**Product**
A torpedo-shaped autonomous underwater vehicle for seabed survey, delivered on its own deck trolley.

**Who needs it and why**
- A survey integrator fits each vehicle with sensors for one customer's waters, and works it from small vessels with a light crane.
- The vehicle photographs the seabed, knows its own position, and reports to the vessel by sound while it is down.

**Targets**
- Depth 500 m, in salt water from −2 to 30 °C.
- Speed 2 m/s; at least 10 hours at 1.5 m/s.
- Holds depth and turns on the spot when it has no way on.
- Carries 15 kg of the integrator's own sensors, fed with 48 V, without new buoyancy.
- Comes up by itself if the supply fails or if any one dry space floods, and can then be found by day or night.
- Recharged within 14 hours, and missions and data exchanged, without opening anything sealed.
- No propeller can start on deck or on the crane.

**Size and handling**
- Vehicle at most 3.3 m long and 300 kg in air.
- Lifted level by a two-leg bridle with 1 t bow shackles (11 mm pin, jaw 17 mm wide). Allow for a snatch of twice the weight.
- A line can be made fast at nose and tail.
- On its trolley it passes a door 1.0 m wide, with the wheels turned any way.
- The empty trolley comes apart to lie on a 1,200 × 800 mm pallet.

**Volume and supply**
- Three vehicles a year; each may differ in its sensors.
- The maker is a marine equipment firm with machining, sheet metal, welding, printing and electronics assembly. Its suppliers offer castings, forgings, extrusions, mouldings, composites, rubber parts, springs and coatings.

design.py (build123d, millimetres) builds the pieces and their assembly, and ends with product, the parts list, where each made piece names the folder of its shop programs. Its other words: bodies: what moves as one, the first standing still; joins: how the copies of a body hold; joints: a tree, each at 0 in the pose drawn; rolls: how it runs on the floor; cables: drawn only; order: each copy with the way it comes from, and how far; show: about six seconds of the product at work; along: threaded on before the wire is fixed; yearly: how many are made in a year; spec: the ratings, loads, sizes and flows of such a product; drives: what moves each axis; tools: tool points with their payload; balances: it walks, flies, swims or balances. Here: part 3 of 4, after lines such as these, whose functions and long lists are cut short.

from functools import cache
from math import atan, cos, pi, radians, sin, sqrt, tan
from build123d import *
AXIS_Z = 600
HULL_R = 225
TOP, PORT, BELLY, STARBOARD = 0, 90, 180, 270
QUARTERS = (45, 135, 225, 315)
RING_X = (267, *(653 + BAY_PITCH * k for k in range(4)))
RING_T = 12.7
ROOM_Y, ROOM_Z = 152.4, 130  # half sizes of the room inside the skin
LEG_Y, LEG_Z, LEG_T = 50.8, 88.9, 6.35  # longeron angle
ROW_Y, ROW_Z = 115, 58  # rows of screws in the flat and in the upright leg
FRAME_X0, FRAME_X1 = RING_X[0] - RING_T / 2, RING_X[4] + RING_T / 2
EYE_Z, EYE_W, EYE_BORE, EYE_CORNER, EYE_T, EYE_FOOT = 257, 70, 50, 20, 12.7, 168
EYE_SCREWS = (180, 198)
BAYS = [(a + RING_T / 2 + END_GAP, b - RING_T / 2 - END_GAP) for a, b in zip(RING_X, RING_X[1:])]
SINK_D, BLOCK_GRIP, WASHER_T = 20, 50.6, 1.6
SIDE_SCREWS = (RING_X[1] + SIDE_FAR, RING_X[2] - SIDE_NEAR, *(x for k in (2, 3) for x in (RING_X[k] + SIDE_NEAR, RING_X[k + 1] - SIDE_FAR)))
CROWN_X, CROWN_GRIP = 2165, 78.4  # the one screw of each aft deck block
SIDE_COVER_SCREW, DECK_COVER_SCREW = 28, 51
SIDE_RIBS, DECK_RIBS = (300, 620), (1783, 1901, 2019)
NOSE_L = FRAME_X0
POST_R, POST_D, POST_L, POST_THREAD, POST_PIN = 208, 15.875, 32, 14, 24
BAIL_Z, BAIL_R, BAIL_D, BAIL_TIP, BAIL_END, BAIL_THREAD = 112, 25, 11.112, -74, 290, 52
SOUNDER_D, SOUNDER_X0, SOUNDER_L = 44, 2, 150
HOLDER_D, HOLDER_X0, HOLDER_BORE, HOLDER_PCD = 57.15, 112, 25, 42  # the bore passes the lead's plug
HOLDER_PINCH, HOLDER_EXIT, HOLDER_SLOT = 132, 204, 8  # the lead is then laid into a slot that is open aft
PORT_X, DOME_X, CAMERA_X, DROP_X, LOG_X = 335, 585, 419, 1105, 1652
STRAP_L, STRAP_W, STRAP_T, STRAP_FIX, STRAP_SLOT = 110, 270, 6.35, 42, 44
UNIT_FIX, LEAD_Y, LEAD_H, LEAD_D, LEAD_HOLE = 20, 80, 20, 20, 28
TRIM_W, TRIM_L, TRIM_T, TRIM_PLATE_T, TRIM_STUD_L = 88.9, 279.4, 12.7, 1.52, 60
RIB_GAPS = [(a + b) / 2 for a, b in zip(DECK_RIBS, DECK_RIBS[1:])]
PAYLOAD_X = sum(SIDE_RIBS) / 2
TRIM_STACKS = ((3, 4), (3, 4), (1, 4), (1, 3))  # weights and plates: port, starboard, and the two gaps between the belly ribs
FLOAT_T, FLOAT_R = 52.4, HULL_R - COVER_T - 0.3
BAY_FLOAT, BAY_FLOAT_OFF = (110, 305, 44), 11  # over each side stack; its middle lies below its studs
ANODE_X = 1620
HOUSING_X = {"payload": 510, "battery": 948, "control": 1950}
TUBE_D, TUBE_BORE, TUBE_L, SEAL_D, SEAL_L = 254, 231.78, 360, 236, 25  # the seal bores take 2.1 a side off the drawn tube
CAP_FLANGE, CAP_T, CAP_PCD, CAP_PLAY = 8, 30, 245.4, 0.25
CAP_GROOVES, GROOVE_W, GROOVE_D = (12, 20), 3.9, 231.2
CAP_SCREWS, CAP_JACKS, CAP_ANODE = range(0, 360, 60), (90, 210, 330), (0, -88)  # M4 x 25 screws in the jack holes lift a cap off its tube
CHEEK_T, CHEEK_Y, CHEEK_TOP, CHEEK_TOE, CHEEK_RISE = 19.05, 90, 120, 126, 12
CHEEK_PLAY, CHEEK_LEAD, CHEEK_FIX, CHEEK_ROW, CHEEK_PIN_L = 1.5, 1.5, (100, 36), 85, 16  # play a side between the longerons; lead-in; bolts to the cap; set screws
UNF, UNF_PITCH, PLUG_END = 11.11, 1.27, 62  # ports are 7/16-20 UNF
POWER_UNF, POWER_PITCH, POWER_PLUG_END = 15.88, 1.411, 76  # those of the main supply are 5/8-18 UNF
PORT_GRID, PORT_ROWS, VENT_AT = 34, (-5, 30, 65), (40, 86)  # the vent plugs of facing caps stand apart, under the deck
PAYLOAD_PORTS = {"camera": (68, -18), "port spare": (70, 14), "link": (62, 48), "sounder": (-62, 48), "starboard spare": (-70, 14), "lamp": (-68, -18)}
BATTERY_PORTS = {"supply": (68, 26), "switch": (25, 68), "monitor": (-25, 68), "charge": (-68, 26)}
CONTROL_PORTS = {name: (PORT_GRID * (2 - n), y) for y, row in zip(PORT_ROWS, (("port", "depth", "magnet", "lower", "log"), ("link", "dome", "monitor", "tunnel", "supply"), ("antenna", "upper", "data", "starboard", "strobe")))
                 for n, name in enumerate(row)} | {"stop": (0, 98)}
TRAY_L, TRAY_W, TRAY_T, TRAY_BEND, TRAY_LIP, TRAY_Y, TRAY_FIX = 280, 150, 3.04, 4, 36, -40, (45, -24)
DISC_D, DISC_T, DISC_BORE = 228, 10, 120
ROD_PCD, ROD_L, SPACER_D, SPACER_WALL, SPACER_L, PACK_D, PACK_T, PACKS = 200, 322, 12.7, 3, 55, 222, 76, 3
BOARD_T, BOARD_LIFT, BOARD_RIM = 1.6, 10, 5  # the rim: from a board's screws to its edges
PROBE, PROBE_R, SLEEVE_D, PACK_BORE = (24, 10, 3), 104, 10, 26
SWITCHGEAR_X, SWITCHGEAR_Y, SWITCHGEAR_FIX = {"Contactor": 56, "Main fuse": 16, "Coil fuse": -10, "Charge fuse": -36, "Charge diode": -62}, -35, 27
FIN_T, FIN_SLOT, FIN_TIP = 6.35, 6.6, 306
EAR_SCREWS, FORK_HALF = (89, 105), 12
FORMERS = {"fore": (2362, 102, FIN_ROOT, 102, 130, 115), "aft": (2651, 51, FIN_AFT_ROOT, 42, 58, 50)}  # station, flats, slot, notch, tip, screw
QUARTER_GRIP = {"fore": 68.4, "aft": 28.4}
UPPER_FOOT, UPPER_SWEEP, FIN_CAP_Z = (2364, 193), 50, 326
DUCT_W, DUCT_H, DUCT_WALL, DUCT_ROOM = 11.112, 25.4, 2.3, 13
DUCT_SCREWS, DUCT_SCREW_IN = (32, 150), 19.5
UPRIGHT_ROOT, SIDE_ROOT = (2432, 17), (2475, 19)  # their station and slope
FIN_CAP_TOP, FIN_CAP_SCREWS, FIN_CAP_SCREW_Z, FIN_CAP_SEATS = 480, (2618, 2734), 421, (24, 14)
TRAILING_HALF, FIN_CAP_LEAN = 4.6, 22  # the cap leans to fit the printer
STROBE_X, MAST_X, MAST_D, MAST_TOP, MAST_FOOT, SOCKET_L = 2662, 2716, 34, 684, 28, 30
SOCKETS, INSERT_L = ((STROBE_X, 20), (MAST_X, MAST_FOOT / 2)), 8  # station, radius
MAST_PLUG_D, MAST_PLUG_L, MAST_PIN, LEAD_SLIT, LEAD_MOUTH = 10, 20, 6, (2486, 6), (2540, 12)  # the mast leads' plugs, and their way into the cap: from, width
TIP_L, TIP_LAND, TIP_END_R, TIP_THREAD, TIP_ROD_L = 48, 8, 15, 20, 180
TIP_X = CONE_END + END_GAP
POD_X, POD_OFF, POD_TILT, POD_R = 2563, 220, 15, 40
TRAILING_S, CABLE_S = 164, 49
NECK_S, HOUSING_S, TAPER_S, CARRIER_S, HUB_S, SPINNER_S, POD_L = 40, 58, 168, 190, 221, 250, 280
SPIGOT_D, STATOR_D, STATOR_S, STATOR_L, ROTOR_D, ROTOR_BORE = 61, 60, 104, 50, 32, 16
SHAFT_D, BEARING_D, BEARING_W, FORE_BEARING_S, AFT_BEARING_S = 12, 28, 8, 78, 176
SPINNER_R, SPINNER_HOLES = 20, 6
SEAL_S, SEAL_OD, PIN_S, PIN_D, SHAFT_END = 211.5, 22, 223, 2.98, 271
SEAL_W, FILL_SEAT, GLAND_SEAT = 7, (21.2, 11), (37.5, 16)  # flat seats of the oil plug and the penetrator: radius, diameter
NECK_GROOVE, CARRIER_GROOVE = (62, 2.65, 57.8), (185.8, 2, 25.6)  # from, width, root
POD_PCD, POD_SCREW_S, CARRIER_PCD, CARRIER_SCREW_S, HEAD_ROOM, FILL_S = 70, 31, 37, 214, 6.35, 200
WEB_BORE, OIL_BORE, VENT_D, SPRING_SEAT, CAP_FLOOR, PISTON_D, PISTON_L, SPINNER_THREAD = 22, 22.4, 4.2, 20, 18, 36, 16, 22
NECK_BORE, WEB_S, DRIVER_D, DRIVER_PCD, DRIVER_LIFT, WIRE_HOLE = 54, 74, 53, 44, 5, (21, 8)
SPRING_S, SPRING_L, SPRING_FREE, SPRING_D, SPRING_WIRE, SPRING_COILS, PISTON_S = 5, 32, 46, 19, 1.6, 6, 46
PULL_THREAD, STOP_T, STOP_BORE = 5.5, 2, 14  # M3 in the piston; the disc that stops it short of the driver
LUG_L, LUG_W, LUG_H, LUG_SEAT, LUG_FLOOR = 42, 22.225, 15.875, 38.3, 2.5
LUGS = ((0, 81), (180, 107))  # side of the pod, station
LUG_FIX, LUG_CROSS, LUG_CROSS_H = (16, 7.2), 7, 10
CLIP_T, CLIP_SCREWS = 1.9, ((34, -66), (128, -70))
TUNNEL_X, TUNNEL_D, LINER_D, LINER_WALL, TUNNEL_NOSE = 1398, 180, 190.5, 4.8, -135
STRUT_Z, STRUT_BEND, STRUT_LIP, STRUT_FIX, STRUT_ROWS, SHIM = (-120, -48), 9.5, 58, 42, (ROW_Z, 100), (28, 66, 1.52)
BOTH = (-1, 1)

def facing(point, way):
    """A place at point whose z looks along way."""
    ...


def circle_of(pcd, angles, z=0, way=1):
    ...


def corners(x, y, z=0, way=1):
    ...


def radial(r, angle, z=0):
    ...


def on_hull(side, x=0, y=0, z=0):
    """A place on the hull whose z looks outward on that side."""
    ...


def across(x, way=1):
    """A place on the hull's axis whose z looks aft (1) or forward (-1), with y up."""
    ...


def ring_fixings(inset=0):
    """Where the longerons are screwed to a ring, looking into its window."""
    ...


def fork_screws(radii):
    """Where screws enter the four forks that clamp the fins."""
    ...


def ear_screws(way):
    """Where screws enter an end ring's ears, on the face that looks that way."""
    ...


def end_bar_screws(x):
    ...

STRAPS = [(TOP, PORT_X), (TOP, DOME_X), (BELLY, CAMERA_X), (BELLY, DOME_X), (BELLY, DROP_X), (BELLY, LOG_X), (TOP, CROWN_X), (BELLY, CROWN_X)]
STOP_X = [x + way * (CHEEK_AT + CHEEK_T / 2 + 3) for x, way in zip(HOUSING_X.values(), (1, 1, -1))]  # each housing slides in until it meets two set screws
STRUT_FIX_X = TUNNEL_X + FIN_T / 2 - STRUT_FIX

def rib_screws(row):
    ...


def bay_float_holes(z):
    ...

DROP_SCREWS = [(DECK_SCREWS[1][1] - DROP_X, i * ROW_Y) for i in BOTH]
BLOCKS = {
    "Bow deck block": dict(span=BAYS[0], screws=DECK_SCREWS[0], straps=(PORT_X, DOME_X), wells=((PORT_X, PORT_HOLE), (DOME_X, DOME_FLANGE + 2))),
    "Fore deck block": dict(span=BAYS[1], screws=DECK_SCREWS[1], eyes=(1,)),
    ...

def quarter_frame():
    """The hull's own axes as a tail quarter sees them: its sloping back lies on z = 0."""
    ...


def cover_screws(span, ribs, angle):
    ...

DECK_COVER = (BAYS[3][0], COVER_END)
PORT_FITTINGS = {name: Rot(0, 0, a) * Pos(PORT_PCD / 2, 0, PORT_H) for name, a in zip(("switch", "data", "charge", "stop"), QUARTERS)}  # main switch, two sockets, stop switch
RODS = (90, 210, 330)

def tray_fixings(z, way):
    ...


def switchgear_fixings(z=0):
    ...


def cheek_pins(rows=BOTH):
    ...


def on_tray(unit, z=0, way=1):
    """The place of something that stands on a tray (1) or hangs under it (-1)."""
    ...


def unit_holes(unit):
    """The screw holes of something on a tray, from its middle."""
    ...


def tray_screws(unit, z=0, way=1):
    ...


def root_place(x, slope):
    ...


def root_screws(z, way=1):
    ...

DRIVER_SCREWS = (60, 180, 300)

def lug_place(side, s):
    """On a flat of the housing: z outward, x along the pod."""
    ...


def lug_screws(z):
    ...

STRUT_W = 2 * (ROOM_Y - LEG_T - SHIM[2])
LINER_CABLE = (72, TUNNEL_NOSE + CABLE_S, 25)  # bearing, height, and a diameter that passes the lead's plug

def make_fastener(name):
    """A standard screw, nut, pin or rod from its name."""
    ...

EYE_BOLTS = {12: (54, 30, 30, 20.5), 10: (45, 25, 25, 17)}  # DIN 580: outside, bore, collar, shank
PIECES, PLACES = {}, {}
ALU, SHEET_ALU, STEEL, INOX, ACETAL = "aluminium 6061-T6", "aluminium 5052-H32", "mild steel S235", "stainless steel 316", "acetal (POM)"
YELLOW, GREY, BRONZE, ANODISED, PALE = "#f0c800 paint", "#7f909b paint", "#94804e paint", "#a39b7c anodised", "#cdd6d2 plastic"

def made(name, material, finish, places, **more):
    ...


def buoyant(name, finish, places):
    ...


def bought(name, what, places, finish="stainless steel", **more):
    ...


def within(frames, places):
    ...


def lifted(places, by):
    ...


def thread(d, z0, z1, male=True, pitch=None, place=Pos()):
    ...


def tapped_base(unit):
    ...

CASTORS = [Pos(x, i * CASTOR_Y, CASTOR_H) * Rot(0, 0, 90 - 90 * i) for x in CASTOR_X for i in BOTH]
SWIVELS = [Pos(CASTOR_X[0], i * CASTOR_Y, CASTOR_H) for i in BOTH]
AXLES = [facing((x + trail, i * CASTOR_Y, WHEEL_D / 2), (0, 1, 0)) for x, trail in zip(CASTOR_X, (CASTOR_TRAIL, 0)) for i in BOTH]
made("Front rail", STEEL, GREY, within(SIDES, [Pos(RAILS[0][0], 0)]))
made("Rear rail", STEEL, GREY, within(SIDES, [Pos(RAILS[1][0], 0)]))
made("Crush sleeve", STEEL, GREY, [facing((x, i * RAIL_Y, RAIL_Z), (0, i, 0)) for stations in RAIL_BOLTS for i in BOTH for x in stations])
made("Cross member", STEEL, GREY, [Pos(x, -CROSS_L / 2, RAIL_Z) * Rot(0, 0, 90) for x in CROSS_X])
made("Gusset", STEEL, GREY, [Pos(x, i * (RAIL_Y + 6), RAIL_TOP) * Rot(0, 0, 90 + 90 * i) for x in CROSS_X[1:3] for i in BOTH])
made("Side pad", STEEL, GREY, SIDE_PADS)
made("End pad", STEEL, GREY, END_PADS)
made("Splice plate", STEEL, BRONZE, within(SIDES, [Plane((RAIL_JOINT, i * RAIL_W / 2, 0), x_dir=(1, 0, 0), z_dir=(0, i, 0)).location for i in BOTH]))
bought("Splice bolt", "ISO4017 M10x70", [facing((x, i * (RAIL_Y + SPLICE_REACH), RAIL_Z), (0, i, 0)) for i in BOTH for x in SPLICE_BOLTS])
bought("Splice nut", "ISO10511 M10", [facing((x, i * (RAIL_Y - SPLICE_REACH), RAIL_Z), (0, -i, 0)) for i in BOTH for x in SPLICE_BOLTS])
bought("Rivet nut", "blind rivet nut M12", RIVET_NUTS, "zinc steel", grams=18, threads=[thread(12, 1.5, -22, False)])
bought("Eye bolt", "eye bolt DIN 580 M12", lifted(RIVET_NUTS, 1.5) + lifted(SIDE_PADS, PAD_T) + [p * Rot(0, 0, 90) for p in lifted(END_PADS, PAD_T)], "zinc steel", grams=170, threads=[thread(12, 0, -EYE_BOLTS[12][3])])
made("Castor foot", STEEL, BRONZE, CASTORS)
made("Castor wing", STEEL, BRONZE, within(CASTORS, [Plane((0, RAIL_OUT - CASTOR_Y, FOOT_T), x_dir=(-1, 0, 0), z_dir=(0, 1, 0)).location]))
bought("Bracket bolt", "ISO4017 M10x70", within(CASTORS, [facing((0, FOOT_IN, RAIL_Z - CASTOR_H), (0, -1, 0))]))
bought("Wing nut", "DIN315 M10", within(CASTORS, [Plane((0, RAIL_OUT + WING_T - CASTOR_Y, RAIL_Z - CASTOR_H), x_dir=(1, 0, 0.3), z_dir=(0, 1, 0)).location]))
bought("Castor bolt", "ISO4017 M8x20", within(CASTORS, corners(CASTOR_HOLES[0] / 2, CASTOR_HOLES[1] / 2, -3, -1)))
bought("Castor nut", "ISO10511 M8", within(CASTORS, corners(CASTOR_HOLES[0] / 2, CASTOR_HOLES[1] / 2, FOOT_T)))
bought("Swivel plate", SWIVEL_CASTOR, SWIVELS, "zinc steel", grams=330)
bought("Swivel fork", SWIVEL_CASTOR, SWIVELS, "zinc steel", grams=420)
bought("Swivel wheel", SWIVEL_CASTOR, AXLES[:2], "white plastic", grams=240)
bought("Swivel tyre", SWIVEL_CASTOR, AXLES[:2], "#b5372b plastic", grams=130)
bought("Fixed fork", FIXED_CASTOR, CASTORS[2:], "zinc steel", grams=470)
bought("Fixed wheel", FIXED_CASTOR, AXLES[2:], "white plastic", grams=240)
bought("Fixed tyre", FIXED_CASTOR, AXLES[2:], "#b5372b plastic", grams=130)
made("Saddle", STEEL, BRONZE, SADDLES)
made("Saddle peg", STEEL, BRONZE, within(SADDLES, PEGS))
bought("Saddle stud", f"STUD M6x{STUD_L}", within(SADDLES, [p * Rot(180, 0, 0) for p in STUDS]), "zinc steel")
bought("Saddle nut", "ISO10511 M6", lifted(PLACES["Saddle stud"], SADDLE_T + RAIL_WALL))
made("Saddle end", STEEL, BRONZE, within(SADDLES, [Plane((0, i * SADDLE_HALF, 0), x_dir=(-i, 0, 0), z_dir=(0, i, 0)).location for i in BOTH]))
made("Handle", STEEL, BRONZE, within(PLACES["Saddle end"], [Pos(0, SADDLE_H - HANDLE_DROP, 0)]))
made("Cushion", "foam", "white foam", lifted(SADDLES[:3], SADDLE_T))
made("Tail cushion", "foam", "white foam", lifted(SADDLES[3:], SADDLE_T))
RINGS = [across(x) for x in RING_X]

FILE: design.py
EYES = [on_hull(TOP, x, 0, EYE_Z) * Rot(90, 0, 0) for x in RING_X[2:4]]
DECK_RIB_PLACES = [across(x) * Rot(0, 0, side) * Pos(0, ROOM_Z) for side in (TOP, BELLY) for x in DECK_RIBS]
SIDE_RIB_PLACES = [across(x) * Rot(0, 0, side) * Pos(0, ROOM_Y) for side in (PORT, STARBOARD) for x in SIDE_RIBS]
STRAP_PLACES = [on_hull(side, x, 0, ROOM_Z) for side, x in STRAPS]
UNITS = lifted(STRAP_PLACES[:6], STRAP_T)
WIDE_WASHER = "wide washer ISO 7093 for M6, A4"
made("Bow ring", ALU, ANODISED, RINGS[:1])
made("Ring", ALU, ANODISED, RINGS[1:2])
made("Eye ring", ALU, ANODISED, RINGS[2:4])
made("Stern ring", ALU, ANODISED, RINGS[4:])
made("Right longeron", ALU, ANODISED, [on_hull(side, FRAME_X0, ROOM_Y, ROOM_Z) for side in (TOP, BELLY)])
made("Left longeron", ALU, ANODISED, [on_hull(side, FRAME_X0, -ROOM_Y, ROOM_Z) for side in (TOP, BELLY)])
bought("Ring screw", "ISO10642 M6x20", within(RINGS[1:4], ring_fixings(LEG_T)))
made("End bar", ALU, ANODISED, [across(x, way) * Rot(0, 0, turn) * Pos(ROOM_Y - LEG_T, 0, RING_T / 2) for x, way in zip(RING_X[::4], (1, -1)) for turn in (0, 180)])
bought("Ear screw", "ISO10642 M6x25", within(RINGS[:1], ear_screws(-1)) + within(RINGS[4:], ear_screws(1)))
bought("End ring screw", "ISO10642 M6x20", within(PLACES["End bar"], end_bar_screws(LEG_T)))
made("Lifting eye", INOX, "stainless steel", EYES)
bought("Eye screw", "ISO4762 M6x60", within(EYES, [facing((EYE_W / 2, z - EYE_Z, 0), (1, 0, 0)) for z in EYE_SCREWS]))
made("Deck rib", ALU, ANODISED, DECK_RIB_PLACES)
made("Side rib", ALU, ANODISED, SIDE_RIB_PLACES)
bought("Rib screw", "ISO4762 M6x20", within(DECK_RIB_PLACES, rib_screws(ROW_Y)) + within(SIDE_RIB_PLACES, rib_screws(ROW_Z)))
made("Strap", ALU, ANODISED, STRAP_PLACES)
LEADS = ((0, -1), (0, 1), (1, -1), (2, 1), (3, -1), (4, -1), (5, 1))  # strap, side
bought("Lead grommet", "slit push-in rubber grommet for a 28 hole, 22 bore", [STRAP_PLACES[k] * facing((0, side * LEAD_Y, 0), (0, 0, -1)) for k, side in LEADS], "black rubber", material="rubber EPDM", grams=3)
bought("Strap screw", "ISO10642 M6x14", within(STRAP_PLACES, corners(STRAP_FIX, ROW_Y, STRAP_T)))
bought("Unit screw", "ISO10642 M5x12", within(STRAP_PLACES[:6], corners(UNIT_FIX, UNIT_FIX, 0, -1)))
TRIM_PLACES = [Plane((PAYLOAD_X, i * ROOM_Y, AXIS_Z - ROW_Z), x_dir=(0, 0, 1), z_dir=(0, i, 0)).location for i in BOTH] + [on_hull(BELLY, x, 0, ROOM_Z) for x in RIB_GAPS]
TRIM_SEATS = [(place * Pos(0, i * ROW_Y), weights * TRIM_T + plates * TRIM_PLATE_T) for place, (weights, plates) in zip(TRIM_PLACES, TRIM_STACKS) for i in BOTH]
BAY_FLOATS = [Plane((PAYLOAD_X, i * ROOM_Y, AXIS_Z + ROW_Z - BAY_FLOAT_OFF), x_dir=(0, 0, -1), z_dir=(0, i, 0)).location for i in BOTH]
TRIM_SEATS += [(seat, BAY_FLOAT[2] + WASHER_T) for seat in within(BAY_FLOATS, bay_float_holes(0))]
made("Trim weight", INOX, "black paint", [place * Pos(0, 0, k * TRIM_T) for place, (weights, _) in zip(TRIM_PLACES, TRIM_STACKS) for k in range(weights)])
made("Trim plate", INOX, "stainless steel", [place * Pos(0, 0, weights * TRIM_T + k * TRIM_PLATE_T) for place, (weights, plates) in zip(TRIM_PLACES, TRIM_STACKS) for k in range(plates)])
bought("Trim screw", f"ROD M6x{TRIM_STUD_L}", [seat * Pos(0, 0, TRIM_STUD_L - LEG_T) for seat, _ in TRIM_SEATS])
bought("Trim nut", "ISO10511 M6", [seat * Pos(0, 0, high) for seat, high in TRIM_SEATS])
buoyant("Trim float", "white foam", [across(x - k * FLOAT_T) * Pos(0, ROOM_Z) for x in RIB_GAPS for k in (1, 0)])
buoyant("Bay float", "white foam", BAY_FLOATS)
bought("Float washer", WIDE_WASHER, within(BAY_FLOATS, bay_float_holes(BAY_FLOAT[2])), grams=2.8)
bought("Anode", "zinc disc anode 40 x 10", [facing((ANODE_X, i * (ROOM_Y - LEG_T), AXIS_Z + j * ROW_Z), (0, -i, 0)) for i in BOTH for j in BOTH], "zinc", grams=85)
bought("Anode screw", "ISO4762 M6x16", lifted(PLACES["Anode"], 10))  # its thread is masked in the anodising, and carries the anode's current
bought("Sea switch", "potted two-wire sea-water switch 40 x 10, 60 V 1 A, closed only under water, 1000 m", [facing((LOG_X - STRAP_FIX, -ROW_Y, AXIS_Z + ROOM_Z - LEG_T), (0, 0, -1))], "black plastic", grams=25)  # in a strap's hole that is free in the upper longeron
bought("Sea switch screw", "ISO4762 M6x16", lifted(PLACES["Sea switch"], 10))

# Skin
buoyant("Side block", YELLOW, [p for side in (PORT, STARBOARD) for p in (on_hull(side, BAYS[1][1], 0, ROOM_Y) * Rot(0, 0, 180), on_hull(side, BAYS[2][0], 0, ROOM_Y))])
buoyant("Aft side block", YELLOW, [on_hull(side, BAYS[3][0], 0, ROOM_Y) for side in (PORT, STARBOARD)])
BLOCK_SEATS = [on_hull(side, x, i * ROW_Z, ROOM_Y + BLOCK_GRIP) for side in (PORT, STARBOARD) for x in SIDE_SCREWS for i in BOTH]
for block, form in BLOCKS.items():
    sides = (TOP, BELLY) if "crown" in form else (TOP,) if "deck" in block else (BELLY,)
    buoyant(block, YELLOW, [on_hull(side, form["span"][0], 0, ROOM_Z) for side in sides])
    BLOCK_SEATS += [on_hull(sides[0], x, i * ROW_Y, ROOM_Z + BLOCK_GRIP) for x in form.get("screws", ()) for i in BOTH]
LONG_SEATS = [on_hull(side, CROWN_X, 0, ROOM_Z + CROWN_GRIP) for side in (TOP, BELLY)] + [on_hull(a, FORMERS["fore"][0], 0, FORMERS["fore"][1] + QUARTER_GRIP["fore"]) for a in QUARTERS]
SHORT_SEATS = [on_hull(a, FORMERS["aft"][0], 0, FORMERS["aft"][1] + QUARTER_GRIP["aft"]) for a in QUARTERS]
buoyant("Tail quarter", YELLOW, [on_hull(a) * quarter_frame().inverse() for a in QUARTERS])
bought("Block washer", WIDE_WASHER, BLOCK_SEATS + LONG_SEATS + SHORT_SEATS, grams=2.8)
bought("Block screw", "ISO4762 M6x60", lifted(BLOCK_SEATS, WASHER_T))
bought("Long block screw", "ISO4762 M6x80", lifted(LONG_SEATS, WASHER_T))
bought("Short block screw", "ISO4762 M6x40", lifted(SHORT_SEATS, WASHER_T))
made("Side cover", SHEET_ALU, ANODISED, [on_hull(side, BAYS[0][0]) for side in (PORT, STARBOARD)])
made("Deck cover", SHEET_ALU, ANODISED, [on_hull(TOP, DECK_COVER[0])])
made("Belly cover", SHEET_ALU, ANODISED, [on_hull(BELLY, DECK_COVER[0])])
bought("Side cover screw", "ISO10642 M3x8", within(PLACES["Side cover"], cover_screws(BAYS[0], SIDE_RIBS, SIDE_COVER_SCREW)))
bought("Deck cover screw", "ISO7380 M4x8", within(PLACES["Deck cover"] + PLACES["Belly cover"], cover_screws(DECK_COVER, DECK_RIBS, DECK_COVER_SCREW)))

# Nose
NOSE = across(0)
buoyant("Nose", YELLOW, [NOSE])
made("Nose post", ALU, ANODISED, [NOSE * Rot(0, 0, a) * Pos(POST_R, 0, NOSE_L) for a in QUARTERS])
bought("Post screw", "ISO10642 M6x25", within(RINGS[:1], circle_of(2 * POST_R, QUARTERS, RING_T / 2)))
bought("Nose screw", "ISO10642 M4x25", [NOSE * radial(HULL_R, a, NOSE_L - POST_PIN) for a in QUARTERS])
made("Bail", INOX, "stainless steel", [on_hull(TOP, 0, 0, BAIL_Z)])
bought("Bail nut", "ISO4032 M12", [across(RING_X[0] + way * RING_T / 2, way) * Pos(i * BAIL_R, BAIL_Z) for way in BOTH for i in BOTH])
made("Sounder holder", ALU, ANODISED, [NOSE])
bought("Holder screw", "ISO4762 M5x25", within(RINGS[:1], circle_of(HOLDER_PCD, (90, 210, 330), RING_T / 2)))
bought("Echo sounder", "forward echo sounder 200 kHz, 12 V 2 W, 500 m", [NOSE * Pos(0, 0, SOUNDER_X0)], "black plastic", grams=350)
bought("Sounder screw", "ISO4026 M6x6", [NOSE * radial(SOUNDER_D / 2 + 6, 90, HOLDER_PINCH)])

# Sensors and the drop weight
UNIT_THREADS = [thread(5, 0, 10, False, place=p) for p in corners(UNIT_FIX, UNIT_FIX)]
PORT_THREAD = thread(UNF, 0, -12.7)
made("Service port", ALU, "#55544c anodised", UNITS[:1])  # the leads of its sockets and switches are spliced and potted in the cup
bought("Dome", "acoustic modem with USBL transducer, 12 V 20 W, 1000 m", [UNITS[1] * Rot(0, 0, 180)], "#8f7a3c paint", grams=3200, threads=UNIT_THREADS)
bought("Camera", "subsea stills camera, 12 V 4 W, 1000 m", UNITS[2:3], "black plastic", grams=650, threads=UNIT_THREADS)
bought("Lamp", "subsea LED flash lamp, 48 V 15 W, 1000 m", [UNITS[3] * Rot(0, 0, 180)], "black plastic", grams=600, threads=UNIT_THREADS)
bought("Release magnet", "electric holding magnet 72 x 30, potted, 48 V 6 W, 800 N while powered", [UNITS[4] * Rot(0, 0, 180)], "zinc steel", grams=800, threads=UNIT_THREADS)
made("Drop weight", "cast iron", YELLOW, STRAP_PLACES[4:5])
bought("Transit screw", "ISO4762 M6x60", within(STRAP_PLACES[4:5], [Pos(*at, BLOCK_GRIP + WASHER_T) for at in DROP_SCREWS]))
bought("Doppler log", "Doppler velocity log 1 MHz, 12 V 4 W, 600 m", UNITS[5:], "black plastic", grams=900, threads=UNIT_THREADS)
KEY_SWITCH = "magnetic switch with its screw-on key, 60 V 1 A, 7/16-20, 1000 m"

bought("Main switch", KEY_SWITCH, [UNITS[0] * PORT_FITTINGS["switch"]], grams=50, threads=[PORT_THREAD])
bought("Stop switch", KEY_SWITCH, [UNITS[0] * PORT_FITTINGS["stop"]], grams=50, threads=[PORT_THREAD])

# Dry housings: payload, battery, control
FACES = [across(x + way * (TUBE_L / 2 + CAP_FLANGE), way) for x in HOUSING_X.values() for way in BOTH]
PAYLOAD_FACE, BATTERY_FACE, CONTROL_FACE, BLIND_FACES = FACES[0], FACES[3], FACES[4], [FACES[1], FACES[2], FACES[5]]
RACK_FACES = [PAYLOAD_FACE, CONTROL_FACE]  # all leads of a housing enter by the cap that carries its rack, and come out with it
TRAYS = within(RACK_FACES, [Plane((0, TRAY_Y, -CAP_T), x_dir=(0, 0, -1), z_dir=(0, 1, 0)).location])
PORTS = {f"{housing} {name}": face * Pos(at) for housing, face, ports in zip(HOUSING_X, (PAYLOAD_FACE, BATTERY_FACE, CONTROL_FACE), (PAYLOAD_PORTS, BATTERY_PORTS, CONTROL_PORTS)) for name, at in ports.items()}
PORTS.update({f"deck {name}": UNITS[0] * PORT_FITTINGS[name] for name in ("charge", "data")})
POWER_PORTS = [name for name in PORTS if "supply" in name]
SOCKET_PORTS = [name for name in PORTS if name not in (*POWER_PORTS, "control depth")]
DUMMY_PORTS = [name for name in SOCKET_PORTS if "spare" in name or "deck" in name]
PLUG_PORTS = [name for name in SOCKET_PORTS if name not in DUMMY_PORTS]
STACK_Z = -CAP_T - SPACER_L - DISC_T
STACK_END = STACK_Z - PACKS * PACK_T
BOARD_SEATS = [(tray * on_tray(unit, z, way), unit) for tray, top in zip(TRAYS, ("payload board", "power board")) for unit, z, way in ((top, 0, 1), ("fuse board", -TRAY_T, -1))]
CONTACTOR = "sealed DC contactor 60 V 80 A, coil 48 V with suppressor"
made("Pressure tube", ALU, "#4c4f52 anodised", [across(x) for x in HOUSING_X.values()])
made("Payload cap", ALU, "#4c4f52 anodised", [PAYLOAD_FACE])
made("Blind cap", ALU, "#4c4f52 anodised", BLIND_FACES)
made("Battery cap", ALU, "#4c4f52 anodised", [BATTERY_FACE], threads=[thread(6, 0, -13, False, place=p) for p in circle_of(ROD_PCD, RODS, -CAP_T, -1)])
made("Control cap", ALU, "#4c4f52 anodised", [CONTROL_FACE])
bought("Cap seal", "ORING 231x3", within(FACES, [Pos(0, 0, -z - GROOVE_W / 2) for z in CAP_GROOVES]), "black rubber", material="rubber NBR")
bought("Cap screw", "ISO4762 M4x16", within(FACES, circle_of(CAP_PCD, CAP_SCREWS)))
bought("Cap anode", PIECES["Anode"]["bought"], within(FACES, [Pos(CAP_ANODE)]), "zinc", grams=85)
bought("Cap anode screw", "ISO4762 M6x20", lifted(PLACES["Cap anode"], 10))
made("Clamp cheek", ACETAL, "white plastic", within(FACES, [Pos(0, 0, CHEEK_T / 2) * Rot(0, turn, 0) for turn in (0, 180)]))
bought("Cheek bolt", "ISO4762 M6x30", within(FACES, corners(*CHEEK_FIX, CHEEK_T)))
bought("Cheek screw", f"ISO4026 M6x{CHEEK_PIN_L}", within(PLACES["Clamp cheek"], cheek_pins()))
bought("Housing stop", f"ISO4026 M6x{CHEEK_PIN_L}", within([across(x, way) for x in STOP_X for way in BOTH], cheek_pins([-1])))
SLEEVE_THREAD = thread(15.5, 10, 24, False, UNF_PITCH)
bought("Socket", "keyed wet-mate bulkhead socket, 7/16-20, 300 V 20 A", map(PORTS.get, SOCKET_PORTS), grams=55, threads=[PORT_THREAD, {**SLEEVE_THREAD, "male": True}])
bought("Plug", "keyed wet-mate cable plug with locking sleeve, 300 V 20 A", map(PORTS.get, PLUG_PORTS), "black plastic", grams=40, threads=[SLEEVE_THREAD])
bought("Dummy plug", "wet-mate dummy plug with locking sleeve", map(PORTS.get, DUMMY_PORTS), "#77776f plastic", grams=15, threads=[SLEEVE_THREAD])
bought("Power socket", "keyed wet-mate power socket, 5/8-18, 600 V 60 A", map(PORTS.get, POWER_PORTS), grams=130, threads=[thread(POWER_UNF, 0, -16), thread(24, 10, 28, pitch=1.5)])
bought("Power plug", "keyed wet-mate power plug with locking sleeve, 600 V 60 A", map(PORTS.get, POWER_PORTS), "black plastic", grams=90, threads=[thread(24, 10, 28, False, 1.5)])
bought("Vent plug", "vacuum test and relief plug, 7/16-20", within(BLIND_FACES, [Pos(VENT_AT)]), grams=35, threads=[PORT_THREAD])
bought("Depth sensor", "pressure and temperature sensor 100 bar, 12 V, 7/16-20", [PORTS["control depth"]], grams=60, threads=[PORT_THREAD])
made("Tray", SHEET_ALU, "aluminium", TRAYS)
made("Rack disc", ACETAL, "white plastic", lifted(RACK_FACES, -CAP_T - TRAY_L) + [BATTERY_FACE * Pos(0, 0, z) for z in (STACK_Z + DISC_T, STACK_END)])
bought("Tray screw", "ISO4762 M5x14", within(RACK_FACES, tray_fixings(-CAP_T - TRAY_T, -1) + tray_fixings(-CAP_T - TRAY_L + TRAY_T, 1)))
bought("Converter", "DC/DC converter 48 V to 12 V 150 W, with a constant-current limit", within(TRAYS, [on_tray("converter", -TRAY_T, -1)]), "aluminium", grams=120, threads=tapped_base("converter"))
bought("Computer", "PC/104 computer stack with flash store, 7 to 15 V 10 W", within(TRAYS, [on_tray("computer")]), "#2f5d3a plastic", grams=700, threads=tapped_base("computer"))
bought("Network switch", "Ethernet switch, 5 ports, 12 V 2 W", [TRAYS[1] * on_tray("sensor")], "black plastic", grams=130, threads=tapped_base("sensor"))
bought("Inertial unit", "inertial navigation unit with compass, 12 V 5 W", [TRAYS[0] * on_tray("sensor")], "#b3402a paint", grams=600, threads=tapped_base("sensor"))  # far from the thrusters' currents
bought("Case screw", "ISO7380 M3x8", within(TRAYS, tray_screws("converter") + tray_screws("computer", -TRAY_T, -1) + tray_screws("sensor", -TRAY_T, -1)))
bought("Drive contactor", CONTACTOR, [TRAYS[1] * on_tray("contactor", -TRAY_T, -1) * Rot(0, 0, 90)], "black plastic", grams=150)
bought("Contactor screw", "ISO7380 M4x16", within(TRAYS[1:], tray_screws("contactor")))
bought("Contactor nut", "ISO10511 M4", within(TRAYS[1:], tray_screws("contactor", -TRAY_T - 4, -1)))
for board in ("Power board", "Payload board", "Fuse board"):
    made(board, "FR4", "green", lifted([seat for seat, unit in BOARD_SEATS if unit == board.lower()], BOARD_LIFT))
bought("Board spacer", "nylon spacer 6 x 3.2 x 10", [seat * Pos(at) for seat, unit in BOARD_SEATS for at in unit_holes(unit)], "white plastic", grams=0.3)
bought("Board screw", "ISO4762 M3x16", lifted(PLACES["Board spacer"], BOARD_LIFT + BOARD_T))
bought("Leak probe", "self-adhesive leak probe, two electrodes, 5 V", within([*RACK_FACES, BATTERY_FACE], [Pos(0, -PROBE_R, -CAP_T)]), "black plastic", grams=2)
bought("Rod sleeve", f"nylon insulating tube {SLEEVE_D} x 6.2, cut to length", within([BATTERY_FACE], circle_of(ROD_PCD, RODS, STACK_Z, -1)), "white plastic", grams=13)
bought("Tie rod", f"ROD M6x{ROD_L}", within([BATTERY_FACE], circle_of(ROD_PCD, RODS, 11 - CAP_T - ROD_L, -1)))
made("Rack spacer", ALU, "aluminium", within([BATTERY_FACE], circle_of(ROD_PCD, RODS, -CAP_T)))
bought("Battery pack", "lithium-ion pack 13S6P 48 V 27 Ah, 30 A, with protection and thermistor", [BATTERY_FACE * Pos(0, 0, STACK_Z - k * PACK_T) for k in range(PACKS)], "#2a5fa8 plastic", grams=6100)
bought("Tie nut", "ISO10511 M6", within([BATTERY_FACE], circle_of(ROD_PCD, RODS, STACK_END - DISC_T, -1)))
for (gear, x), rating, grams in zip(SWITCHGEAR_X.items(), (CONTACTOR, "fuse holder with fuse 58 V 50 A", "fuse holder with fuse 58 V 0.5 A", "fuse holder with fuse 58 V 15 A",
                                                           "blocking diode 200 V 25 A on an insulated base"), (150, 45, 30, 30, 30)):
    bought(gear, rating, [BATTERY_FACE * Pos(x, SWITCHGEAR_Y, -CAP_T) * Rot(180, 0, 0)], "black plastic", grams=grams)
bought("Switchgear screw", "ISO4762 M4x12", within([BATTERY_FACE], switchgear_fixings(4)))

# Tail
FIN_SIDES = (TOP, PORT, BELLY, STARBOARD)
FINS = [on_hull(side, RING_X[4]) * Rot(90, 0, 0) for side in FIN_SIDES]
FORMER_PLACES = [across(f[0]) for f in FORMERS.values()]
STERN_PODS = [on_hull(side, POD_X, 0, POD_OFF) * Rot(0, 90 + POD_TILT, 0) for side in FIN_SIDES]
PODS = STERN_PODS + [on_hull(TOP, TUNNEL_X, 0, TUNNEL_NOSE) * Rot(0, 0, 90)]
BY_PODS = within(FINS, [Pos(POD_X - RING_X[4], POD_OFF) * Rot(0, 0, -POD_TILT)])
DUCT = on_hull(TOP, UPPER_FOOT[0], 0, UPPER_FOOT[1]) * Rot(0, -UPPER_SWEEP, 0) * Rot(180, 0, 0)
made("Upper fin", SHEET_ALU, ANODISED, FINS[:1])
made("Side fin", SHEET_ALU, ANODISED, FINS[1::2])
made("Lower fin", SHEET_ALU, ANODISED, FINS[2:3])
made("Fore former", ALU, ANODISED, FORMER_PLACES[:1])
made("Aft former", ALU, ANODISED, FORMER_PLACES[1:])
bought("Fork screw", "ISO4762 M5x25", [p for frame, radii in zip((*FORMER_PLACES, RINGS[4]), (*([f[5]] for f in FORMERS.values()), EAR_SCREWS)) for p in within([frame], fork_screws(radii))])
made("Cable cover", SHEET_ALU, ANODISED, within(BY_PODS, [Pos(0, 0, i * (FIN_T + CLIP_T) / 2) for i in BOTH]))
bought("Cable cover screw", "ISO7380 M3x16", within(BY_PODS, [Pos(*p, FIN_T / 2 + CLIP_T) for p in CLIP_SCREWS]))
bought("Cable cover nut", "ISO10511 M3", within(BY_PODS, [facing((*p, -FIN_T / 2 - CLIP_T), (0, 0, -1)) for p in CLIP_SCREWS]))
ROOTS = [place * root_place(*root) for place, root in zip(FINS, (UPRIGHT_ROOT, SIDE_ROOT) * 2)]
made("Root strip", SHEET_ALU, ANODISED, within(ROOTS, [Pos(0, 0, i * (FIN_T + CLIP_T) / 2) for i in BOTH]))
bought("Root screw", "ISO7380 M3x16", [root * p for root, way in zip(ROOTS, (1, -1, -1, 1)) for p in root_screws(way * (FIN_T / 2 + CLIP_T), way)])
bought("Root nut", "ISO10511 M3", [p * Rot(180, 0, 0) for p in lifted(PLACES["Root screw"], -FIN_T - 2 * CLIP_T)])
made("Edge duct", ALU, ANODISED, [DUCT])
bought("Duct screw", "ISO7380 M3x16", [DUCT * facing((s, DUCT_W / 2, DUCT_SCREW_IN), (0, 1, 0)) for s in DUCT_SCREWS])
bought("Duct nut", "ISO10511 M3", [DUCT * facing((s, -DUCT_W / 2, DUCT_SCREW_IN), (0, -1, 0)) for s in DUCT_SCREWS])
made("Fin cap", "PA12", YELLOW, [on_hull(TOP, MAST_X, 0, FIN_CAP_Z) * Rot(0, 0, -FIN_CAP_LEAN)])
for end, x, seat in zip(("Fore", "Aft"), FIN_CAP_SCREWS, FIN_CAP_SEATS):
    bought(f"{end} cap screw", f"ISO7380 M5x{2 * seat + 7}", [facing((x, -seat, AXIS_Z + FIN_CAP_SCREW_Z), (0, -1, 0))])
bought("Fin cap nut", "ISO10511 M5", [facing((x, seat, AXIS_Z + FIN_CAP_SCREW_Z), (0, 1, 0)) for x, seat in zip(FIN_CAP_SCREWS, FIN_CAP_SEATS)])
made("Mast", "PVC", PALE, [on_hull(TOP, MAST_X, 0, FIN_CAP_TOP)])
bought("Antenna", "potted radio and satellite antenna with modem, 12 V 3 W, and a beacon on its own cell", lifted(PLACES["Mast"], -SOCKET_L), "black plastic", grams=110, threads=[thread(8, 0, -MAST_PIN, pitch=1)])
STROBE = "xenon recovery strobe with its own cell, 1000 m"
bought("Strobe base", STROBE, [on_hull(TOP, STROBE_X, 0, FIN_CAP_TOP)], "#8b8872 paint", grams=170, threads=[thread(8, -SOCKET_L, -SOCKET_L - MAST_PIN, pitch=1)])
bought("Strobe lens", STROBE, PLACES["Strobe base"], "clear", grams=50)
bought("Mast plug", "keyed miniature subsea plug M8 x 1, 60 V 3 A, 1000 m", [on_hull(TOP, x, 0, FIN_CAP_TOP - SOCKET_L) for x, _ in SOCKETS], "black plastic", grams=5, threads=[thread(8, 0, -MAST_PIN, False, 1)])
bought("Socket insert", f"INSERT M5x{INSERT_L}", [facing((x, r + 3 + INSERT_L, AXIS_Z + FIN_CAP_TOP - SOCKET_L / 2), (0, 1, 0)) for x, r in SOCKETS], "brass")
bought("Socket screw", "ISO4026 M5x12", lifted(PLACES["Socket insert"], 1))
made("Tail tip", ALU, "aluminium", [across(TIP_X)], threads=[thread(10, 0, TIP_THREAD, False), thread(10, TIP_L, TIP_L - TIP_THREAD, False)])
bought("Tip rod", f"ROD M10x{TIP_ROD_L}", [across(TIP_X + 18 - TIP_ROD_L, -1)])
made("Tip stem", ALU, ANODISED, [across(TIP_X)])
bought("Tip nut", "ISO10511 M10", [across(FORMERS["aft"][0] - RING_T / 2, -1)])
bought("Tail ring", "eye bolt DIN 580 M10, A4", [across(TIP_X + TIP_L)], grams=110, threads=[thread(10, 0, -EYE_BOLTS[10][3])])
made("Tunnel strut", SHEET_ALU, ANODISED, [across(TUNNEL_X + FIN_T / 2)])
made("Strut shim", SHEET_ALU, ANODISED, [Plane((STRUT_FIX_X, i * STRUT_W / 2, AXIS_Z - sum(STRUT_ROWS) / 2), x_dir=(1, 0, 0), z_dir=(0, i, 0)).location for i in BOTH])
bought("Strut screw", "ISO10642 M6x16", [facing((STRUT_FIX_X, i * ROOM_Y, AXIS_Z - row), (0, i, 0)) for i in BOTH for row in STRUT_ROWS])
made("Tunnel liner", ALU, ANODISED, [on_hull(TOP, TUNNEL_X)])
bought("Grommet", "slit push-in rubber grommet for a 25 hole, 7 bore", within(PLACES["Tunnel liner"], [radial(LINER_D / 2, *LINER_CABLE[:2])]), "black rubber", material="rubber EPDM", grams=5)

# Thrusters
POD_NAMES = ("upper", "port", "lower", "starboard", "tunnel")
LEAD_SIDES = (-1, 1, -1, -1)  # the side of its fin on which a stern pod's lead runs forward
PROP_ANGLES = (222, 185, 76, 180, 0)
ROTORS = [pod * Rot(0, 0, a) for pod, a in zip(PODS, PROP_ANGLES)]
LUG_PLACES = within(PODS, [lug_place(*lug) for lug in LUGS])
MOTOR = "frameless brushless motor 60 x 50, 48 V 135 W, 1.3 N m, with Hall sensors"
BEARING_PLACES = [Pos(0, 0, s) for s in (FORE_BEARING_S, AFT_BEARING_S)]
made("Pod housing", ALU, "aluminium", PODS)
made("Pod neck", ALU, "aluminium", PODS)
made("Pod cap", ALU, YELLOW, PODS)
made("Seal carrier", ACETAL, PALE, PODS)
made("Pod shaft", INOX, "stainless steel", ROTORS, threads=[thread(10, SHAFT_END, SPINNER_S + 1)])
bought("Stator", MOTOR, PODS, "copper", grams=720)
bought("Rotor", MOTOR, lifted(ROTORS, STATOR_S), "blackened steel", grams=220)
bought("Outer ring", "BEARING 6001", within(PODS, BEARING_PLACES))
bought("Inner ring", "BEARING 6001", within(ROTORS, BEARING_PLACES))
bought("Circlip", "circlip DIN 471 12 x 1", lifted(ROTORS, AFT_BEARING_S + BEARING_W), grams=0.6, flexible=True)
bought("Lip seal", "shaft seal 12 x 22 x 7 FKM", lifted(PODS, SEAL_S), "black rubber", material="rubber FKM", grams=4)
bought("Carrier seal", "ORING 25x1.5", lifted(PODS, CARRIER_GROOVE[0] + CARRIER_GROOVE[1] / 2), "black rubber", material="rubber NBR")
bought("Neck seal", "ORING 57x2", lifted(PODS, NECK_GROOVE[0] + NECK_GROOVE[1] / 2), "black rubber", material="rubber NBR")
bought("Carrier screw", "ISO4762 M3x30", within(PODS, circle_of(CARRIER_PCD, QUARTERS, CARRIER_SCREW_S)))
bought("Fill screw", "sealing screw M5 x 10, A4, with an O-ring under its button head", within(PODS, [radial(FILL_SEAT[0], 180, FILL_S)]), grams=2.3, threads=[thread(5, 0, -10)])
bought("Diaphragm", "rolling diaphragm 46 x 36, NBR", PODS, "black rubber", material="rubber NBR", grams=5)
made("Pod piston", ACETAL, "white plastic", PODS)
made("Pod spring", INOX, "stainless steel", lifted(PODS, SPRING_S))
bought("Pod screw", "ISO4762 M3x35", within(PODS, circle_of(POD_PCD, QUARTERS, POD_SCREW_S, -1)))
bought("Penetrator", "potted cable penetrator M10 with a low head and face O-ring, for 6 mm cable", within(PODS, [radial(GLAND_SEAT[0], 0, CABLE_S)]), grams=7, threads=[thread(10, 0, -10.5)])
made("Driver board", "FR4", "green", within(PODS, [Pos(0, 0, WEB_S - DRIVER_LIFT) * Rot(180, 0, 0)]))
bought("Driver spacer", "nylon spacer 6 x 3.2 x 5", within(PODS, circle_of(DRIVER_PCD, DRIVER_SCREWS, WEB_S, -1)), "white plastic", grams=0.15)
bought("Stop post", "hexagon post M3 x 10, female both ends, A4", lifted(PLACES["Driver spacer"], DRIVER_LIFT + BOARD_T), grams=1.5, threads=[thread(3, 0, BOARD_LIFT, False)])
bought("Driver screw", "ISO4762 M3x25", within(PODS, circle_of(DRIVER_PCD, DRIVER_SCREWS, FORE_BEARING_S + BEARING_W)))  # from behind the neck, into the posts
made("Piston stop", ACETAL, "white plastic", lifted(PODS, WEB_S - DRIVER_LIFT - BOARD_T - BOARD_LIFT - STOP_T))
bought("Stop screw", "ISO4762 M3x5", lifted(PLACES["Stop post"], BOARD_LIFT + STOP_T))
made("Pod lug", ALU, ANODISED, LUG_PLACES)
bought("Lug screw", "ISO4762 M3x20", within(LUG_PLACES, lug_screws(LUG_H)))
bought("Lug cross screw", "ISO7380 M4x20", within(LUG_PLACES, [facing((i * LUG_CROSS, -LUG_W / 2, LUG_CROSS_H), (0, -1, 0)) for i in BOTH]))
bought("Drive pin", "ISO2338 3x24", within(ROTORS, [radial(-12, 90, PIN_S)]))
for rotor, pod_name, hand, colour in zip(ROTORS, POD_NAMES, ("left", "left", "right", "right", "tunnel"), ("black", "#d9d2c4") * 3):  # opposite pods turn against each other; a full turn heels the hull 3 degrees
    made(f"{pod_name.capitalize()} propeller", "PA12", f"{colour} plastic", lifted([rotor], HUB_S), folder=f"{hand}_propeller")
made("Spinner", ACETAL, PALE, lifted(ROTORS, SPINNER_S), threads=[thread(10, 0, SPINNER_THREAD, False)])
bought("Spinner screw", "ISO4026 M4x12", within(PLACES["Spinner"], [radial(5 + 12, 90, SPINNER_HOLES)]))


def laid(name, piece=None):
    """All copies of a piece; a standard fastener is built from its name."""
    piece = piece or make_fastener(PIECES[name]["bought"])
    return [place * piece for place in PLACES[name]]


# ---------------------------------------------------------------- order of assembly
def copies(name, pick=None):
    return [f"{name}-{k + 1}" for k in (range(len(PLACES[name])) if pick is None else pick)]


def share(name, k, of):
    """The k-th of so many equal lots of a piece's copies."""
    count = len(PLACES[name]) // of
    return range(k * count, (k + 1) * count)


def way_of(place, local=(0, 0, 1)):
    return tuple(round(v, 4) for v in (place * Pos(*local)).position - place.position)


def put(names, way=None, travel=0):
    return [{"put": names, "from": way, "travel": travel} if way else {"put": names}]


def fit(name, pick=None, travel=30, local=(0, 0, 1)):
    """Steps that bring copies in along their own axes; those that come the same way share a step."""
    lots = {}
    for k in range(len(PLACES[name])) if pick is None else pick:
        lots.setdefault(way_of(PLACES[name][k], local), []).append(f"{name}-{k + 1}")
    return [step for way, names in lots.items() for step in put(names, way, travel)]


def group(name, *steps):
    return [{"group": name, "steps": sum(steps, [])}]


AFT, FORE, ABOVE, BELOW, RIGHT, LEFT = (1, 0, 0), (-1, 0, 0), (0, 0, 1), (0, 0, -1), (0, 1, 0), (0, -1, 0)
PROPELLERS = [f"{name.capitalize()} propeller-1" for name in POD_NAMES]


def trolley_half(k, name):
    two = (2 * k, 2 * k + 1)
    return group(name, put([f"{name}-1"]), put(copies("Cross member", two), RIGHT, 50), put([f"{name}-2"], RIGHT, 50), fit("Crush sleeve", share("Crush sleeve", k, 2), 50), fit("Gusset", two), fit("Side pad", two), fit("End pad", two),
                 fit("Rivet nut", two), fit("Eye bolt", [first + n for first in (0, 4, 8) for n in two]))


def castor(k):
    kind, n = ("Swivel", k + 1) if k < 2 else ("Fixed", k - 1)
    unit = [f"{kind} {part}-{n}" for part in ("plate", "fork", "wheel", "tyre")[k // 2:]]
    bolts = [{"put": [f"Castor bolt-{m + 1}"], "path": [(0, 0, -22), (0, 3 * (PLACES["Castor bolt"][m].position - CASTORS[k].position).Y, 0)]} for m in share("Castor bolt", k, 4)]
    return group(f"castor {k + 1}", put([f"Castor foot-{k + 1}"]), put([f"Castor wing-{k + 1}"], ABOVE, 30), put(unit, BELOW, 30), bolts, fit("Castor nut", share("Castor nut", k, 4)))


def saddle(k):
    pad = f"Cushion-{k + 1}" if k < 3 else "Tail cushion-1"
    return group(f"saddle {k + 1}", put([f"Saddle-{k + 1}"]), fit("Saddle stud", share("Saddle stud", k, 4), 20, BELOW), fit("Saddle peg", share("Saddle peg", k, 4), 20), fit("Saddle end", share("Saddle end", k, 4)), fit("Handle", share("Handle", k, 4)), put([pad], ABOVE, 110))


def thruster(k):
    """The motor's leads are wired through the open neck before the piston's stop goes on.

    A pull rod holds the piston against its spring while the closed pod takes 200 ml of oil under vacuum; it comes out once the fill screw is in.
    """
    def one(name):
        return f"{name}-{k + 1}"

    def lot(name, travel=40, local=(0, 0, 1)):
        return fit(name, share(name, k, 5), travel, local)

    def bearing(n):
        return [f"Outer ring-{2 * k + n}", f"Inner ring-{2 * k + n}"]

    name, aft, fore = POD_NAMES[k], way_of(PODS[k]), way_of(PODS[k], (0, 0, -1))
    return (group(f"{name} rotor", put([one("Pod shaft")]), put([one("Rotor")], fore, 80))
            + group(f"{name} carrier", put([one("Seal carrier")]), put([one("Lip seal")], fore, 40), put([one("Carrier seal")], fore, 10))
            + group(f"{name} neck", put([one("Pod neck")]), put([one("Neck seal")], aft, 30), lot("Penetrator"), lot("Driver spacer"), lot("Driver board"), lot("Stop post"), lot("Driver screw"))
            + group(f"{name} pod", put([one("Pod housing")]), put([one("Stator")], fore, 110), put([f"@{name} rotor"], fore, 215), put(bearing(2), aft, 100), put([one("Circlip")], aft, 90),
                    put([f"@{name} carrier"], aft, 90), lot("Carrier screw"), put(bearing(1), fore, 35), put([f"@{name} neck"], fore, 35), lot("Piston stop", 40, BELOW), lot("Stop screw"), put([one("Diaphragm")], fore, 20),
                    put([one("Pod piston")], fore, 20), put([one("Pod spring")], fore, 20), put([one("Pod cap")], fore, 40), lot("Pod screw"), lot("Fill screw"),
                    lot("Drive pin"), put([PROPELLERS[k]], aft, 50), lot("Spinner"), lot("Spinner screw", 18)))


def pod_in_bay(k, side):
    """The lugs go on the plate first. The pod comes in between them from the side, which lays its lead into the plate's slot, and is screwed last."""
    lugs, crossing, screws = (share(name, k, 5) for name in ("Pod lug", "Lug cross screw", "Lug screw"))
    return fit("Pod lug", lugs, 20, BELOW) + fit("Lug cross screw", crossing) + put([f"@{POD_NAMES[k]} pod"], way_of(PODS[k], (0, side, 0)), 100) + fit("Lug screw", screws, 22)


def fin_unit(k):
    name, plate = POD_NAMES[k], ("Upper fin-1", "Side fin-1", "Lower fin-1", "Side fin-2")[k]
    steps = [put([plate]), pod_in_bay(k, LEAD_SIDES[k]), fit("Cable cover", [2 * k], 20, BELOW), fit("Cable cover", [2 * k + 1], 20),
             fit("Cable cover screw", share("Cable cover screw", k, 4)), fit("Cable cover nut", share("Cable cover nut", k, 4)),
             fit("Root strip", [2 * k], 20, BELOW), fit("Root strip", [2 * k + 1], 20), fit("Root screw", share("Root screw", k, 4)), fit("Root nut", share("Root nut", k, 4))]
    if k == 0:
        steps += [fit("Edge duct", None, 30, BELOW), fit("Duct screw"), fit("Duct nut"), fit("Fin cap", None, 120), put(["Fore cap screw-1", "Aft cap screw-1"], LEFT, 70), fit("Fin cap nut"),
                  put(["@strobe"], ABOVE, 60), put(["@mast"], ABOVE, 60), fit("Socket insert"), fit("Socket screw")]
    return group(f"{name} fin", *steps)


def at_ports(ports, where):
    """Which of a list of ports lie on one housing, or on deck."""
    return [n for n, name in enumerate(ports) if name.startswith(where)]


def closure(name, cap, k, *steps):
    """A cap with its seals, its anode and whatever it carries."""
    return group(name, put([cap]), fit("Cap seal", share("Cap seal", k, 6), 30, BELOW), fit("Cap anode", [k]), fit("Cap anode screw", [k]), *steps)


def sockets(where):
    return fit("Socket", at_ports(SOCKET_PORTS, where)) + fit("Power socket", at_ports(POWER_PORTS, where)) + fit("Dummy plug", at_ports(DUMMY_PORTS, where))

def rack(k, sensor, board, *steps):
    def mounted(name, copy, n):
        return fit("Board spacer", share("Board spacer", n, 4)) + fit(name, [copy]) + fit("Board screw", share("Board screw", n, 4))

    return group(f"rack {k + 1}", put([f"Tray-{k + 1}"]), fit("Converter", [k]), fit("Computer", [k]), fit(sensor), fit("Case screw", share("Case screw", k, 2)), *steps,
                 mounted(board, 0, 2 * k), mounted("Fuse board", k, 2 * k + 1), fit("Rack disc", [k], 20, BELOW), fit("Tray screw", share("Tray screw", k, 2)[2:], 15))


def housing(k, name, fore, aft):
    cheeks = [f"Clamp cheek-{n + 1}" for n in share("Clamp cheek", k, 3)]
    return group(f"{name} housing", put([f"Pressure tube-{k + 1}"]), put([f"@{fore}"], FORE, 360), put([f"@{aft}"], AFT, 360), fit("Cap screw", share("Cap screw", k, 3)),
                 put(cheeks[:2], FORE, 30), put(cheeks[2:], AFT, 30), fit("Cheek bolt", share("Cheek bolt", k, 3), 35))


def slide_in(k, name, way, travel):
    return fit("Housing stop", share("Housing stop", k, 3), 20) + put([f"@{name} housing"], way, travel) + fit("Cheek screw", share("Cheek screw", k, 3), 20)


def mated(where, *path):
    """The wet plugs of a housing go on inside the finished frame."""
    return [{"put": copies("Plug", at_ports(PLUG_PORTS, where)) + copies("Power plug", at_ports(POWER_PORTS, where)), "path": list(path)}]


def laid_in(name, k):
    """A longeron passes along the rings' windows 3 clear of their corners, is moved out into them, and is screwed there."""
    _, y, z = PLACES[name][k].position - Vector(0, 0, AXIS_Z)
    return [{"put": [f"{name}-{k + 1}"], "path": [(0, -3 * round(y / ROOM_Y), -3 * round(z / ROOM_Z)), (1650, 0, 0)]}]


def ring_screws(y, z):
    """Those in the corner of the frame that lies that way."""
    return [n for n, place in enumerate(PLACES["Ring screw"]) if place.position.Y * y > 0 and (place.position.Z - AXIS_Z) * z > 0]


def stacked(name):
    return [step for k in range(len(PLACES[name])) for step in fit(name, [k], 70)]


def strap(k, unit, *steps):
    return group(f"strap {k + 1}", put([f"Strap-{k + 1}"]), fit(unit), fit("Unit screw", share("Unit screw", k, 6)), fit("Lead grommet", [n for n, lead in enumerate(LEADS) if lead[0] == k], 15), *steps)


ORDER = [
    *trolley_half(0, "Front rail"), *trolley_half(1, "Rear rail"), *sum(map(castor, range(4)), []), *sum(map(saddle, range(4)), []),
    *put(["@Front rail"]), *put(["@Rear rail"], AFT, 50), *fit("Splice plate"), *fit("Splice bolt", None, 75), *fit("Splice nut"),
    *put([f"@castor {k + 1}" for k in range(4)], BELOW, 75), *fit("Bracket bolt", None, 75), *fit("Wing nut"), *put([f"@saddle {k + 1}" for k in range(4)], ABOVE, 50), *fit("Saddle nut", None, 90),
    *sum(map(thruster, range(5)), []),
    *group("strobe", put(["Strobe base-1", "Strobe lens-1"]), fit("Mast plug", [0], 15, BELOW)), *group("mast", put(["Mast-1"]), put(["Antenna-1"], BELOW, 210), fit("Mast plug", [1], 15, BELOW)),
    *sum(map(fin_unit, range(4)), []),
    *group("tunnel", put(["Tunnel strut-1"]), pod_in_bay(4, -1)),
    *group("liner", put(["Tunnel liner-1"]), fit("Grommet", None, 15)),
    *group("tip", put(["Tail tip-1"]), fit("Tail ring"), put(["Tip rod-1"], FORE, 30), put(["Tip stem-1"], FORE, 170), put(["Aft former-1"], FORE, 50), fit("Tip nut")),
    *group("stern ring", put(["Stern ring-1"]), fit("End bar", (2, 3)), fit("Ear screw", range(4, 8))),
    *group("tail", put(["Fore former-1"]), *[put([f"@{name} fin"], way_of(on_hull(side)), 70) for name, side in zip(POD_NAMES, FIN_SIDES)], put(["@stern ring"], FORE, 40), put(["@tip"], AFT, 260), fit("Fork screw", range(8), 400), fit("Fork screw", range(8, 16), 28)),
    *group("bow ring", put(["Bow ring-1"]), fit("End bar", (0, 1)), fit("Ear screw", range(4)), put(copies("Nose post"), FORE, 20), fit("Post screw"), put(["Sounder holder-1"], FORE, 20), fit("Holder screw"), put(["Echo sounder-1"], FORE, 100), fit("Sounder screw")),
    *group("nose", put(["Nose-1"]), put(["Bail-1"], FORE, 280), fit("Bail nut", (0, 1), 50, BELOW)),
    *rack(0, "Inertial unit", "Payload board"), *rack(1, "Network switch", "Power board", fit("Drive contactor"), fit("Contactor screw"), fit("Contactor nut")),
    *closure("payload cap", "Payload cap-1", 0, sockets("payload"), fit("Leak probe", [0], 10, BELOW), put(["@rack 1"], AFT, 20), fit("Tray screw", (0, 1), 15)),
    *[step for n, (name, k) in enumerate(zip(HOUSING_X, (1, 2, 5))) for step in closure(f"{name} end", f"Blind cap-{n + 1}", k, fit("Vent plug", [n]))],
    *closure("battery cap", "Battery cap-1", 3, sockets("battery"), fit("Leak probe", [2], 10, BELOW), *map(fit, SWITCHGEAR_X), fit("Switchgear screw"), put(copies("Tie rod"), FORE, 20), put(copies("Rack spacer"), FORE, 320),
             put(["Rack disc-3"], FORE, 270), put(copies("Rod sleeve"), FORE, 260), *[put([name], FORE, 260) for name in copies("Battery pack")], put(["Rack disc-4"], FORE, 30), fit("Tie nut")),
    *closure("control cap", "Control cap-1", 4, sockets("control"), fit("Depth sensor"), fit("Leak probe", [1], 10, BELOW), put(["@rack 2"], AFT, 20), fit("Tray screw", (4, 5), 15)),
    *housing(0, "payload", "payload cap", "payload end"), *housing(1, "battery", "battery end", "battery cap"), *housing(2, "control", "control cap", "control end"),
    *strap(0, "Service port", sockets("deck"), fit("Main switch"), fit("Stop switch")), *strap(1, "Dome"), *strap(2, "Camera"), *strap(3, "Lamp"), *strap(4, "Release magnet"), *strap(5, "Doppler log"),
    *group("vehicle",
           put(["Left longeron-2"]), [{"put": [ring], "path": [(0, 3, -3), (travel, 0, 0)]} for ring, travel in (("Eye ring-1", -950), ("Ring-1", -410), ("Eye ring-2", 560))], fit("Ring screw", ring_screws(1, -1), 22),
           laid_in("Right longeron", 1), fit("Ring screw", ring_screws(-1, -1), 22), put(["@tunnel"], ABOVE, 400), put(copies("Strut shim"), ABOVE, 80), fit("Strut screw"),
           laid_in("Right longeron", 0), laid_in("Left longeron", 0), fit("Ring screw", ring_screws(1, 1) + ring_screws(-1, 1), 22), put(["@liner"], ABOVE, 290),
           put(copies("Lifting eye"), ABOVE, 70), fit("Eye screw", None, 65), fit("Deck rib", None, 30, RIGHT), fit("Side rib", None, 30, RIGHT), fit("Rib screw", None, 70), fit("Anode", None, 15), fit("Anode screw", None, 20), fit("Sea switch", None, 15), fit("Sea switch screw", None, 20),
           slide_in(1, "battery", FORE, 980), slide_in(0, "payload", FORE, 480), slide_in(2, "control", AFT, 600),
           put(["@bow ring"], FORE, 50), put(["@tail"], AFT, 50), fit("End ring screw"), mated("payload", (-100, 0, 0)), mated("battery", (60, 0, 0), (0, 0, 250)), mated("control", (-110, 0, 0), (0, 0, 250)), put(["@nose"], FORE, 300), fit("Bail nut", (2, 3), 20), fit("Nose screw"),
           *[put([f"@strap {k + 1}"], way_of(STRAP_PLACES[k]), 110) for k in range(6)], fit("Strap", (6, 7), 110), fit("Strap screw"),
           fit("Trim screw"), stacked("Trim weight"), stacked("Trim plate"), fit("Bay float", None, 70), fit("Float washer"), fit("Trim nut", None, 50), fit("Trim float", (0, 2), 110, RIGHT), fit("Trim float", (1, 3), 110, RIGHT),
           *[fit(name, None, 240) for name in ("Side block", "Aft side block", *BLOCKS, "Side cover", "Deck cover", "Belly cover")],
           *[put([f"Tail quarter-{k + 1}"], way_of(on_hull(a)), 350) for k, a in enumerate(QUARTERS)],
           fit("Block washer", None, 50), fit("Block screw", None, 90), fit("Long block screw", None, 100), fit("Short block screw", None, 60), fit("Side cover screw"), fit("Deck cover screw"), fit("Drop weight", None, 70), fit("Transit screw", None, 70)),
    *put(["@vehicle"], ABOVE, 200),
]

# ---------------------------------------------------------------- what moves, and what is joined
TURNING = ("Pod shaft", "Rotor", "Inner ring", "Circlip", "Drive pin", "Spinner", "Spinner screw")
ROTOR_BODIES = {f"{name} propeller": [PROPELLERS[k]] + [c for piece in TURNING for c in copies(piece, share(piece, k, 5))] for k, name in enumerate(POD_NAMES)}
WHEELS = [(f"{side} {end} wheel", kind, n, on) for end, kind in (("front", "Swivel"), ("rear", "Fixed")) for n, side in ((1, "port"), (2, "starboard")) for on in [f"{side} fork" if kind == "Swivel" else "hull"]]
BODIES = {
    "hull": copies("Ring"),
    **ROTOR_BODIES,
    "port fork": ["Swivel fork-1"], "starboard fork": ["Swivel fork-2"],
    **{name: [f"{kind} wheel-{n}", f"{kind} tyre-{n}"] for name, kind, n, _ in WHEELS},
}
JOINTS = [
    *[{"name": f"{name} thruster", "type": "hinge", "on": "hull", "moves": f"{name} propeller", "at": tuple((pod * Pos(0, 0, HUB_S)).position), "axis": way_of(pod)} for name, pod in zip(POD_NAMES, PODS)],
    *[{"name": f"{side} swivel", "type": "hinge", "on": "hull", "moves": f"{side} fork", "at": tuple(p.position), "axis": ABOVE} for side, p in zip(("port", "starboard"), SWIVELS)],
    *[{"name": name, "type": "hinge", "on": on, "moves": name, "at": tuple(p.position), "axis": RIGHT} for (name, _, _, on), p in zip(WHEELS, AXLES)],
]


def rail_at(n):
    """The rail under the n-th of four fittings."""
    return f"{('Front', 'Rear')[n // 2]} rail-{n % 2 + 1}"
